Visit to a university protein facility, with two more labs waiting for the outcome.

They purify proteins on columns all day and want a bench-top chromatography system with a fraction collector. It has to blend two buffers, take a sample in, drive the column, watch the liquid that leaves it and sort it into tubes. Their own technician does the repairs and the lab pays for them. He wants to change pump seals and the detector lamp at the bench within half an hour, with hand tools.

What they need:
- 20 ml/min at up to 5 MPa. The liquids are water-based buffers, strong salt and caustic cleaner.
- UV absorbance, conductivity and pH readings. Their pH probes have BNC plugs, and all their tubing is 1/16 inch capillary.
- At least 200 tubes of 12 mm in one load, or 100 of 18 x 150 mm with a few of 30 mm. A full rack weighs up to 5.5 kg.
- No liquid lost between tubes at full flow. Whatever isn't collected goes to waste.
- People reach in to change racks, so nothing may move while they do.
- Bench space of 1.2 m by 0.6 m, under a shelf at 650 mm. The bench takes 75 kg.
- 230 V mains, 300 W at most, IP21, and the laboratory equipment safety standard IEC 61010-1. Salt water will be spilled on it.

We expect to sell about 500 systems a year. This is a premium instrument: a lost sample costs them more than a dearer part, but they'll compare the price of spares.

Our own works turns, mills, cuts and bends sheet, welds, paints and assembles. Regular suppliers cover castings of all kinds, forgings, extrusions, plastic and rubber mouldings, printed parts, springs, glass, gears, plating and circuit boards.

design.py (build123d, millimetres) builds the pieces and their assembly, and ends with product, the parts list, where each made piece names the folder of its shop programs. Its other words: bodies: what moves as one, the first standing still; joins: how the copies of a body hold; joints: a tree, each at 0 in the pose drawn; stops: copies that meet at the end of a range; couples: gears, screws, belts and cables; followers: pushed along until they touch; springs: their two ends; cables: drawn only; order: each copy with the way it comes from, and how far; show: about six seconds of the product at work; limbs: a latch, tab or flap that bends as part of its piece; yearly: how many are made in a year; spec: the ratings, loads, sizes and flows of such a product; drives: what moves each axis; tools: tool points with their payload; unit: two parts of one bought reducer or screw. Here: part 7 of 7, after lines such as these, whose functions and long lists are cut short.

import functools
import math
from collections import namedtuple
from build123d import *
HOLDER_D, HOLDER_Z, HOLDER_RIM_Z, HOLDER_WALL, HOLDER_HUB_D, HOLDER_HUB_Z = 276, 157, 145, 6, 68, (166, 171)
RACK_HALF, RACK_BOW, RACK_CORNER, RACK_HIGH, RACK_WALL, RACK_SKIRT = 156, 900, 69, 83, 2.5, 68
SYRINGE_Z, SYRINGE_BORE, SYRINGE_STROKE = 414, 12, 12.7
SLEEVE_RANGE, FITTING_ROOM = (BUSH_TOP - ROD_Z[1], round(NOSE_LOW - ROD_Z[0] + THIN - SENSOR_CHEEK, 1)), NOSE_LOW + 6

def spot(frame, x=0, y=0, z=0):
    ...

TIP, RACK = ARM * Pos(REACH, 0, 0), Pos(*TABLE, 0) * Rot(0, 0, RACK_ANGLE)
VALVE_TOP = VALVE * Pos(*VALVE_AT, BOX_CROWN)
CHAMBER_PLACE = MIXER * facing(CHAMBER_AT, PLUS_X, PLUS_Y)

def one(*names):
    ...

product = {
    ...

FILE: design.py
    "drives": [
        {"joint": "swing", "by": one("Stepper", "Stepper shaft"), "rated": 2, "peak": 3, "speed": 60},
        {"joint": "turntable", "by": ["Stepper-2", "Stepper shaft-2"], "rated": 1, "peak": 2, "speed": 180, "with": "swing"},
        {"joint": "accumulator", "by": one("Actuator", "Actuator rod"), "rated": 50, "peak": 60, "speed": 15},
        *[{"joint": f"pump {side}", "by": [f"Pump motor-{k}", f"Lead screw-{k}"], "rated": 800, "peak": 890, "speed": 3} for k, side in enumerate("AB", 1)],
        {"joint": "valve", "by": one("Valve motor", "Valve shaft"), "rated": 1, "peak": 1.5, "speed": 180},
        {"joint": "stirrer", "by": one("Stirrer motor", "Stirrer shaft"), "rated": 0.002, "peak": 0.006, "speed": 3600}],
    "tools": [{"on": "Rack holder-1", "at": spot(RACK, 0, 0, HOLDER_Z + RACK_HIGH / 2), "payload_kg": 5.5}],
    "show": [{"move": {"outlet height": SLEEVE_RANGE[1]}, "seconds": 0.6},
             {"move": {"swing": -24, "turntable": 60, "valve": 60, "pump A": 12, "pump B": -12, "accumulator": -SYRINGE_STROKE, "stirrer": 720}, "seconds": 1.4},
             {"move": {"swing": -36, "turntable": 110, "pump A": 24, "pump B": -24, "accumulator": 0, "stirrer": 1440}, "seconds": 1},
             {"move": {"swing": -48, "turntable": 150, "pump A": 12, "pump B": -12, "accumulator": -SYRINGE_STROKE, "stirrer": 2160}, "seconds": 1},
             {"move": {"swing": -58, "turntable": 180, "pump A": 0, "pump B": 0, "accumulator": 0, "stirrer": 2880}, "seconds": 1},
             {"move": {"swing": -28, "turntable": 180, "valve": 0}, "seconds": 0.8}, {"move": {"turntable": 0}, "seconds": 1}, {"move": {"swing": 0}, "seconds": 0.8}],
    "spec": {"grams": 58200, "volts": 230, "watts": 300, "ip": 21, "flows": [
        {"of": "water", "bar": 50, "in": spot(VALVE_TOP, 0, 0, 32), "out": spot(VALVE_TOP, 15, 0, 26), "open": {"valve": 0}, "shut": {"valve": 30}, "bore": 0.8},
        {"of": "water", "bar": 50, "in": spot(CHAMBER_PLACE, 0, 0, -25), "out": spot(CHAMBER_PLACE, 0, 0, 18), "bore": 0.8}]},
}
